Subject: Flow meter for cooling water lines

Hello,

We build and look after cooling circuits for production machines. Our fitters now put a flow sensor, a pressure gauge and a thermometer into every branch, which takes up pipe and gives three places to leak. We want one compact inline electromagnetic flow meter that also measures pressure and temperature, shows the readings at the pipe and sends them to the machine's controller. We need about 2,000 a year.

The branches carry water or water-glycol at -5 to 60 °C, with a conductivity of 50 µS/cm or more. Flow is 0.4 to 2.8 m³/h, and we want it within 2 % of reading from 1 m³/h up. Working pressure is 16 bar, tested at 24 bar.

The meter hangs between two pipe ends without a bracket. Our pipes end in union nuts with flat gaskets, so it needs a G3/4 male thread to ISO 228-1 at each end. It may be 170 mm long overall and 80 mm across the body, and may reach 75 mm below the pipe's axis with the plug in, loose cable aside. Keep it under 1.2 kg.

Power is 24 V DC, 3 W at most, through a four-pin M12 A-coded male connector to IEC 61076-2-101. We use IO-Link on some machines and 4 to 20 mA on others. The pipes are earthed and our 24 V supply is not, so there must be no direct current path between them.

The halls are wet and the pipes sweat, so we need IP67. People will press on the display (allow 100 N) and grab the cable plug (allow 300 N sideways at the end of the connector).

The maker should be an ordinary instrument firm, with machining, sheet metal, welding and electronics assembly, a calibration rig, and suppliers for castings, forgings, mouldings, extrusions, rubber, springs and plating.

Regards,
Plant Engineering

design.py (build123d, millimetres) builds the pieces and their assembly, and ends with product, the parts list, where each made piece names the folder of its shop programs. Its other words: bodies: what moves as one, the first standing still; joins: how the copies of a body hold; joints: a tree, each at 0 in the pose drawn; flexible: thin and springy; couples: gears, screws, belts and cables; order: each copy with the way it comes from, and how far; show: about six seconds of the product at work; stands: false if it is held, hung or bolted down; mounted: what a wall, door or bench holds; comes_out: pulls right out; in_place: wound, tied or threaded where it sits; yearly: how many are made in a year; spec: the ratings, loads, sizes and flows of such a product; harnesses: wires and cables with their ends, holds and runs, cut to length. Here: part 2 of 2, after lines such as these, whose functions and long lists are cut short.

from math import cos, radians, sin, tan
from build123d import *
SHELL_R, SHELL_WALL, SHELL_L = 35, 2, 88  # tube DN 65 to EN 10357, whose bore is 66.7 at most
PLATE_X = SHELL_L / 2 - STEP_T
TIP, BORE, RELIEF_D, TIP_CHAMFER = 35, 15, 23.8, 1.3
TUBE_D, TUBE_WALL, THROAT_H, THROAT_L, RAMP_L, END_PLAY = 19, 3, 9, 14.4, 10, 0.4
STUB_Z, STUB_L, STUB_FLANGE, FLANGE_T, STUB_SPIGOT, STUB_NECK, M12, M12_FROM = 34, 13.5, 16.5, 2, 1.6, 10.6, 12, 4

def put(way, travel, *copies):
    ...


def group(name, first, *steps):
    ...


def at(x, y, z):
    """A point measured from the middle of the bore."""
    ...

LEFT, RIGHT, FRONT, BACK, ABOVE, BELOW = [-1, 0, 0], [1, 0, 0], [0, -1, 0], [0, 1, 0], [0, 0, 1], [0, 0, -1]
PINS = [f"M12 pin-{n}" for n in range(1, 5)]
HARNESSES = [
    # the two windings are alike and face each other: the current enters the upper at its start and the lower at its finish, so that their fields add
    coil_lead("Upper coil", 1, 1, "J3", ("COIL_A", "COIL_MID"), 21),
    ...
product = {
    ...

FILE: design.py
    "joins": [
        # pulsed laser welds without filler; the plates' steps back the two closing seams
        ["Inlet fitting-1", "End plate-1", "weld"], ["Outlet fitting-1", "End plate-2", "weld"],
        *[[copy, "Shell-1", "weld"] for copy in ("End plate-1", "End plate-2", "Connector stub-1")],
        *[[f"Core-{n}", f"Pole shoe-{n}", "stake"] for n in (1, 2)],
        *[[f"{name}-{n}", f"Bobbin-{n}", "glue"] for name in ("Coil", "Core") for n in (1, 2)],  # varnish
        *[[f"Coil pin-{n}", f"Bobbin-{(n + 1) // 2}", "press"] for n in range(1, 5)],
        *[[f"{name}-{n}", "Measuring tube-1", "glue"] for name in ("Pole shoe", "Carrier") for n in (1, 2)],  # epoxy, which takes up the scatter of the yoke's bends and the hubs' play; it sets in a jig that holds the posts in one plane
        *[[f"Core screw-{n}", f"Core-{n}", "glue"] for n in (1, 2)], *[[f"Clamp screw-{n}", "Outlet fitting-1", "glue"] for n in range(1, 5)],  # threadlocker
        *[["Window gasket-1", copy, "glue"] for copy in ("Window-1", "Shell-1")],
        ["Relief plug-1", "Shell-1", "press"],  # its bead snaps in behind the wall
        ["Temperature probe-1", "Thermowell-1", "glue"],  # heat-conducting epoxy, in the tip only
        ["Display-1", "Display frame-1", "glue"],  # adhesive tape
        ["Display tail-1", "Measuring board-1", "solder"],
        *[["M12 insert-1", "Connector stub-1", how] for how in ("press", "glue")],  # pressed past the barb; epoxy seals its back
        *[[pin, "M12 insert-1", "press"] for pin in PINS],  # the insert is sold with its barbed pins in
    ],
    "order": [
        {"group": "insert", "steps": [{"put": ["M12 insert-1", *PINS]}, put(BELOW, 12, "Insert O-ring-1")]},
        group("housing", "Shell-1", put(BELOW, 10, "Connector stub-1"), {"put": ["@insert"], "path": [[0, 0, 20], [-60, 0, 0]]},
              {"put": ["Window-1"], "path": [[0, 10, 0], [80, 0, 0]]}, {"put": ["Window gasket-1"], "in_place": "poured"}),
        group("cell", "Pressure cell-1", put(BELOW, 6, "Cell O-ring-1")),
        group("inlet end", "Inlet fitting-1", put(LEFT, 40, "End plate-1"), put(RIGHT, 10, "Tube O-ring-1")),
        *[group(f"winding {n}", f"Bobbin-{n}", put(BACK, 10, f"Coil pin-{2 * n - 1}", f"Coil pin-{2 * n}"), {"put": [f"Coil-{n}"], "in_place": "wound"}) for n in (1, 2)],
        *[group(f"pole {n}", f"Pole shoe-{n}", put(way, 5, f"Core-{n}"), put(way, 15, f"@winding {n}")) for n, way in ((1, ABOVE), (2, BELOW))],
        group("sensor", "Measuring tube-1",
              *[put(way, 10, f"{name}-{n}") for n, way in ((1, FRONT), (2, BACK)) for name in ("Electrode O-ring", "Electrode", "Electrode retainer")],
              put(ABOVE, 15, "@pole 1"), put(BELOW, 15, "@pole 2"), put(FRONT, 25, "Yoke half-1"), put(BACK, 25, "Yoke half-2"),
              *[put(way, 15, f"{name}-{n}") for n, way in ((1, ABOVE), (2, BELOW)) for name in ("Coil shield", "Core washer", "Core screw")],
              put(LEFT, 20, "Carrier-1"), put(RIGHT, 20, "Carrier-2")),
        {"put": ["Outlet fitting-1"]}, put(RIGHT, 40, "End plate-2"), put(LEFT, 10, "Tube O-ring-2"),
        put(ABOVE, 10, "@cell"), put(ABOVE, 10, "Sensor clamp-1"),
        *[put(ABOVE, 10, f"{name}-1", f"{name}-2") for name in ("Clamp washer", "Clamp screw")],
        put(BELOW, 10, "Sensor O-ring-1"), put(BELOW, 22, "Thermowell-1"), put(BELOW, 22, "Temperature probe-1"), put(BELOW, 10, "Sensor clamp-2"),
        *[put(BELOW, 10, f"{name}-3", f"{name}-4") for name in ("Clamp washer", "Clamp screw")],
        put(LEFT, 15, "@sensor"),
        put(BACK, 10, "Power board-1"), put(BACK, 10, *[f"Board screw-{n}" for n in range(5, 9)]),
        put(FRONT, 10, "Measuring board-1"), put(FRONT, 10, "Display frame-1"), put(FRONT, 10, *[f"Board screw-{n}" for n in range(1, 5)]),
        put(FRONT, 10, "Display-1", "Display tail-1"),  # the tail is soldered first, and the display folded down over it
        put(LEFT, 10, "Wave spring-1"), put(LEFT, 90, "@housing"),
        # the welding fixture clocks the shell and holds both ends shut while the meter is run at 24 bar
        put(LEFT, 30, "@inlet end"),  # both closing seams are tacked and welded only after that, and passivated by brush
        put(BACK, 10, "Relief plug-1"),  # after the welds have cooled, so that no warm air is shut in
        put(BELOW, 15, "Angled plug-1", "Coupling nut-1"),
    ],
    "harnesses": HARNESSES,
    "show": [{"move": {"nut": 1440}, "seconds": 1.5}, {"move": {"nut": 0}, "seconds": 1.5}, {"light": True, "seconds": 3}],
    "stands": False,
    "mounted": ["Inlet fitting-1", "Outlet fitting-1"],
    "spec": {
        "size": [2 * (PLATE_X + TIP), 2 * SHELL_R, None], "grams": 1060,
        "mates": [["Inlet fitting-1", "G3/4"], ["Outlet fitting-1", "G3/4"], ["Connector stub-1", "M12x1"]],
        "wetted": ["Inlet fitting-1", "Outlet fitting-1", "Measuring tube-1", "Pressure cell-1", "Thermowell-1", "Cell O-ring-1", "Sensor O-ring-1",
                   *[f"{name}-{n}" for name in ("Electrode", "Tube O-ring", "Electrode O-ring") for n in (1, 2)]],
        "meets": ["water", "glycol"], "bar": 16, "range_c": [-10, 70], "volts": 24, "watts": 2.1, "ip": 67,
        "flows": [{"of": "water", "bar": 16, "in": at(2 - PLATE_X - TIP, 0, 0), "out": at(PLATE_X + TIP - 2, 0, 0), "bore": THROAT_H}],
        "loads": [{"in": "Measuring tube-1", "bar": 24}, {"in": "Outlet fitting-1", "bar": 24},
                  {"on": "Window-1", "newtons": 100, "way": BACK, "at": at(0, -SHELL_R, 0)}, {"on": "Connector stub-1", "newtons": 300, "way": RIGHT, "at": at(-M12 / 2, 0, -STUB_Z - STUB_L)}],  # a thumb; a hand on the plug
    },
}
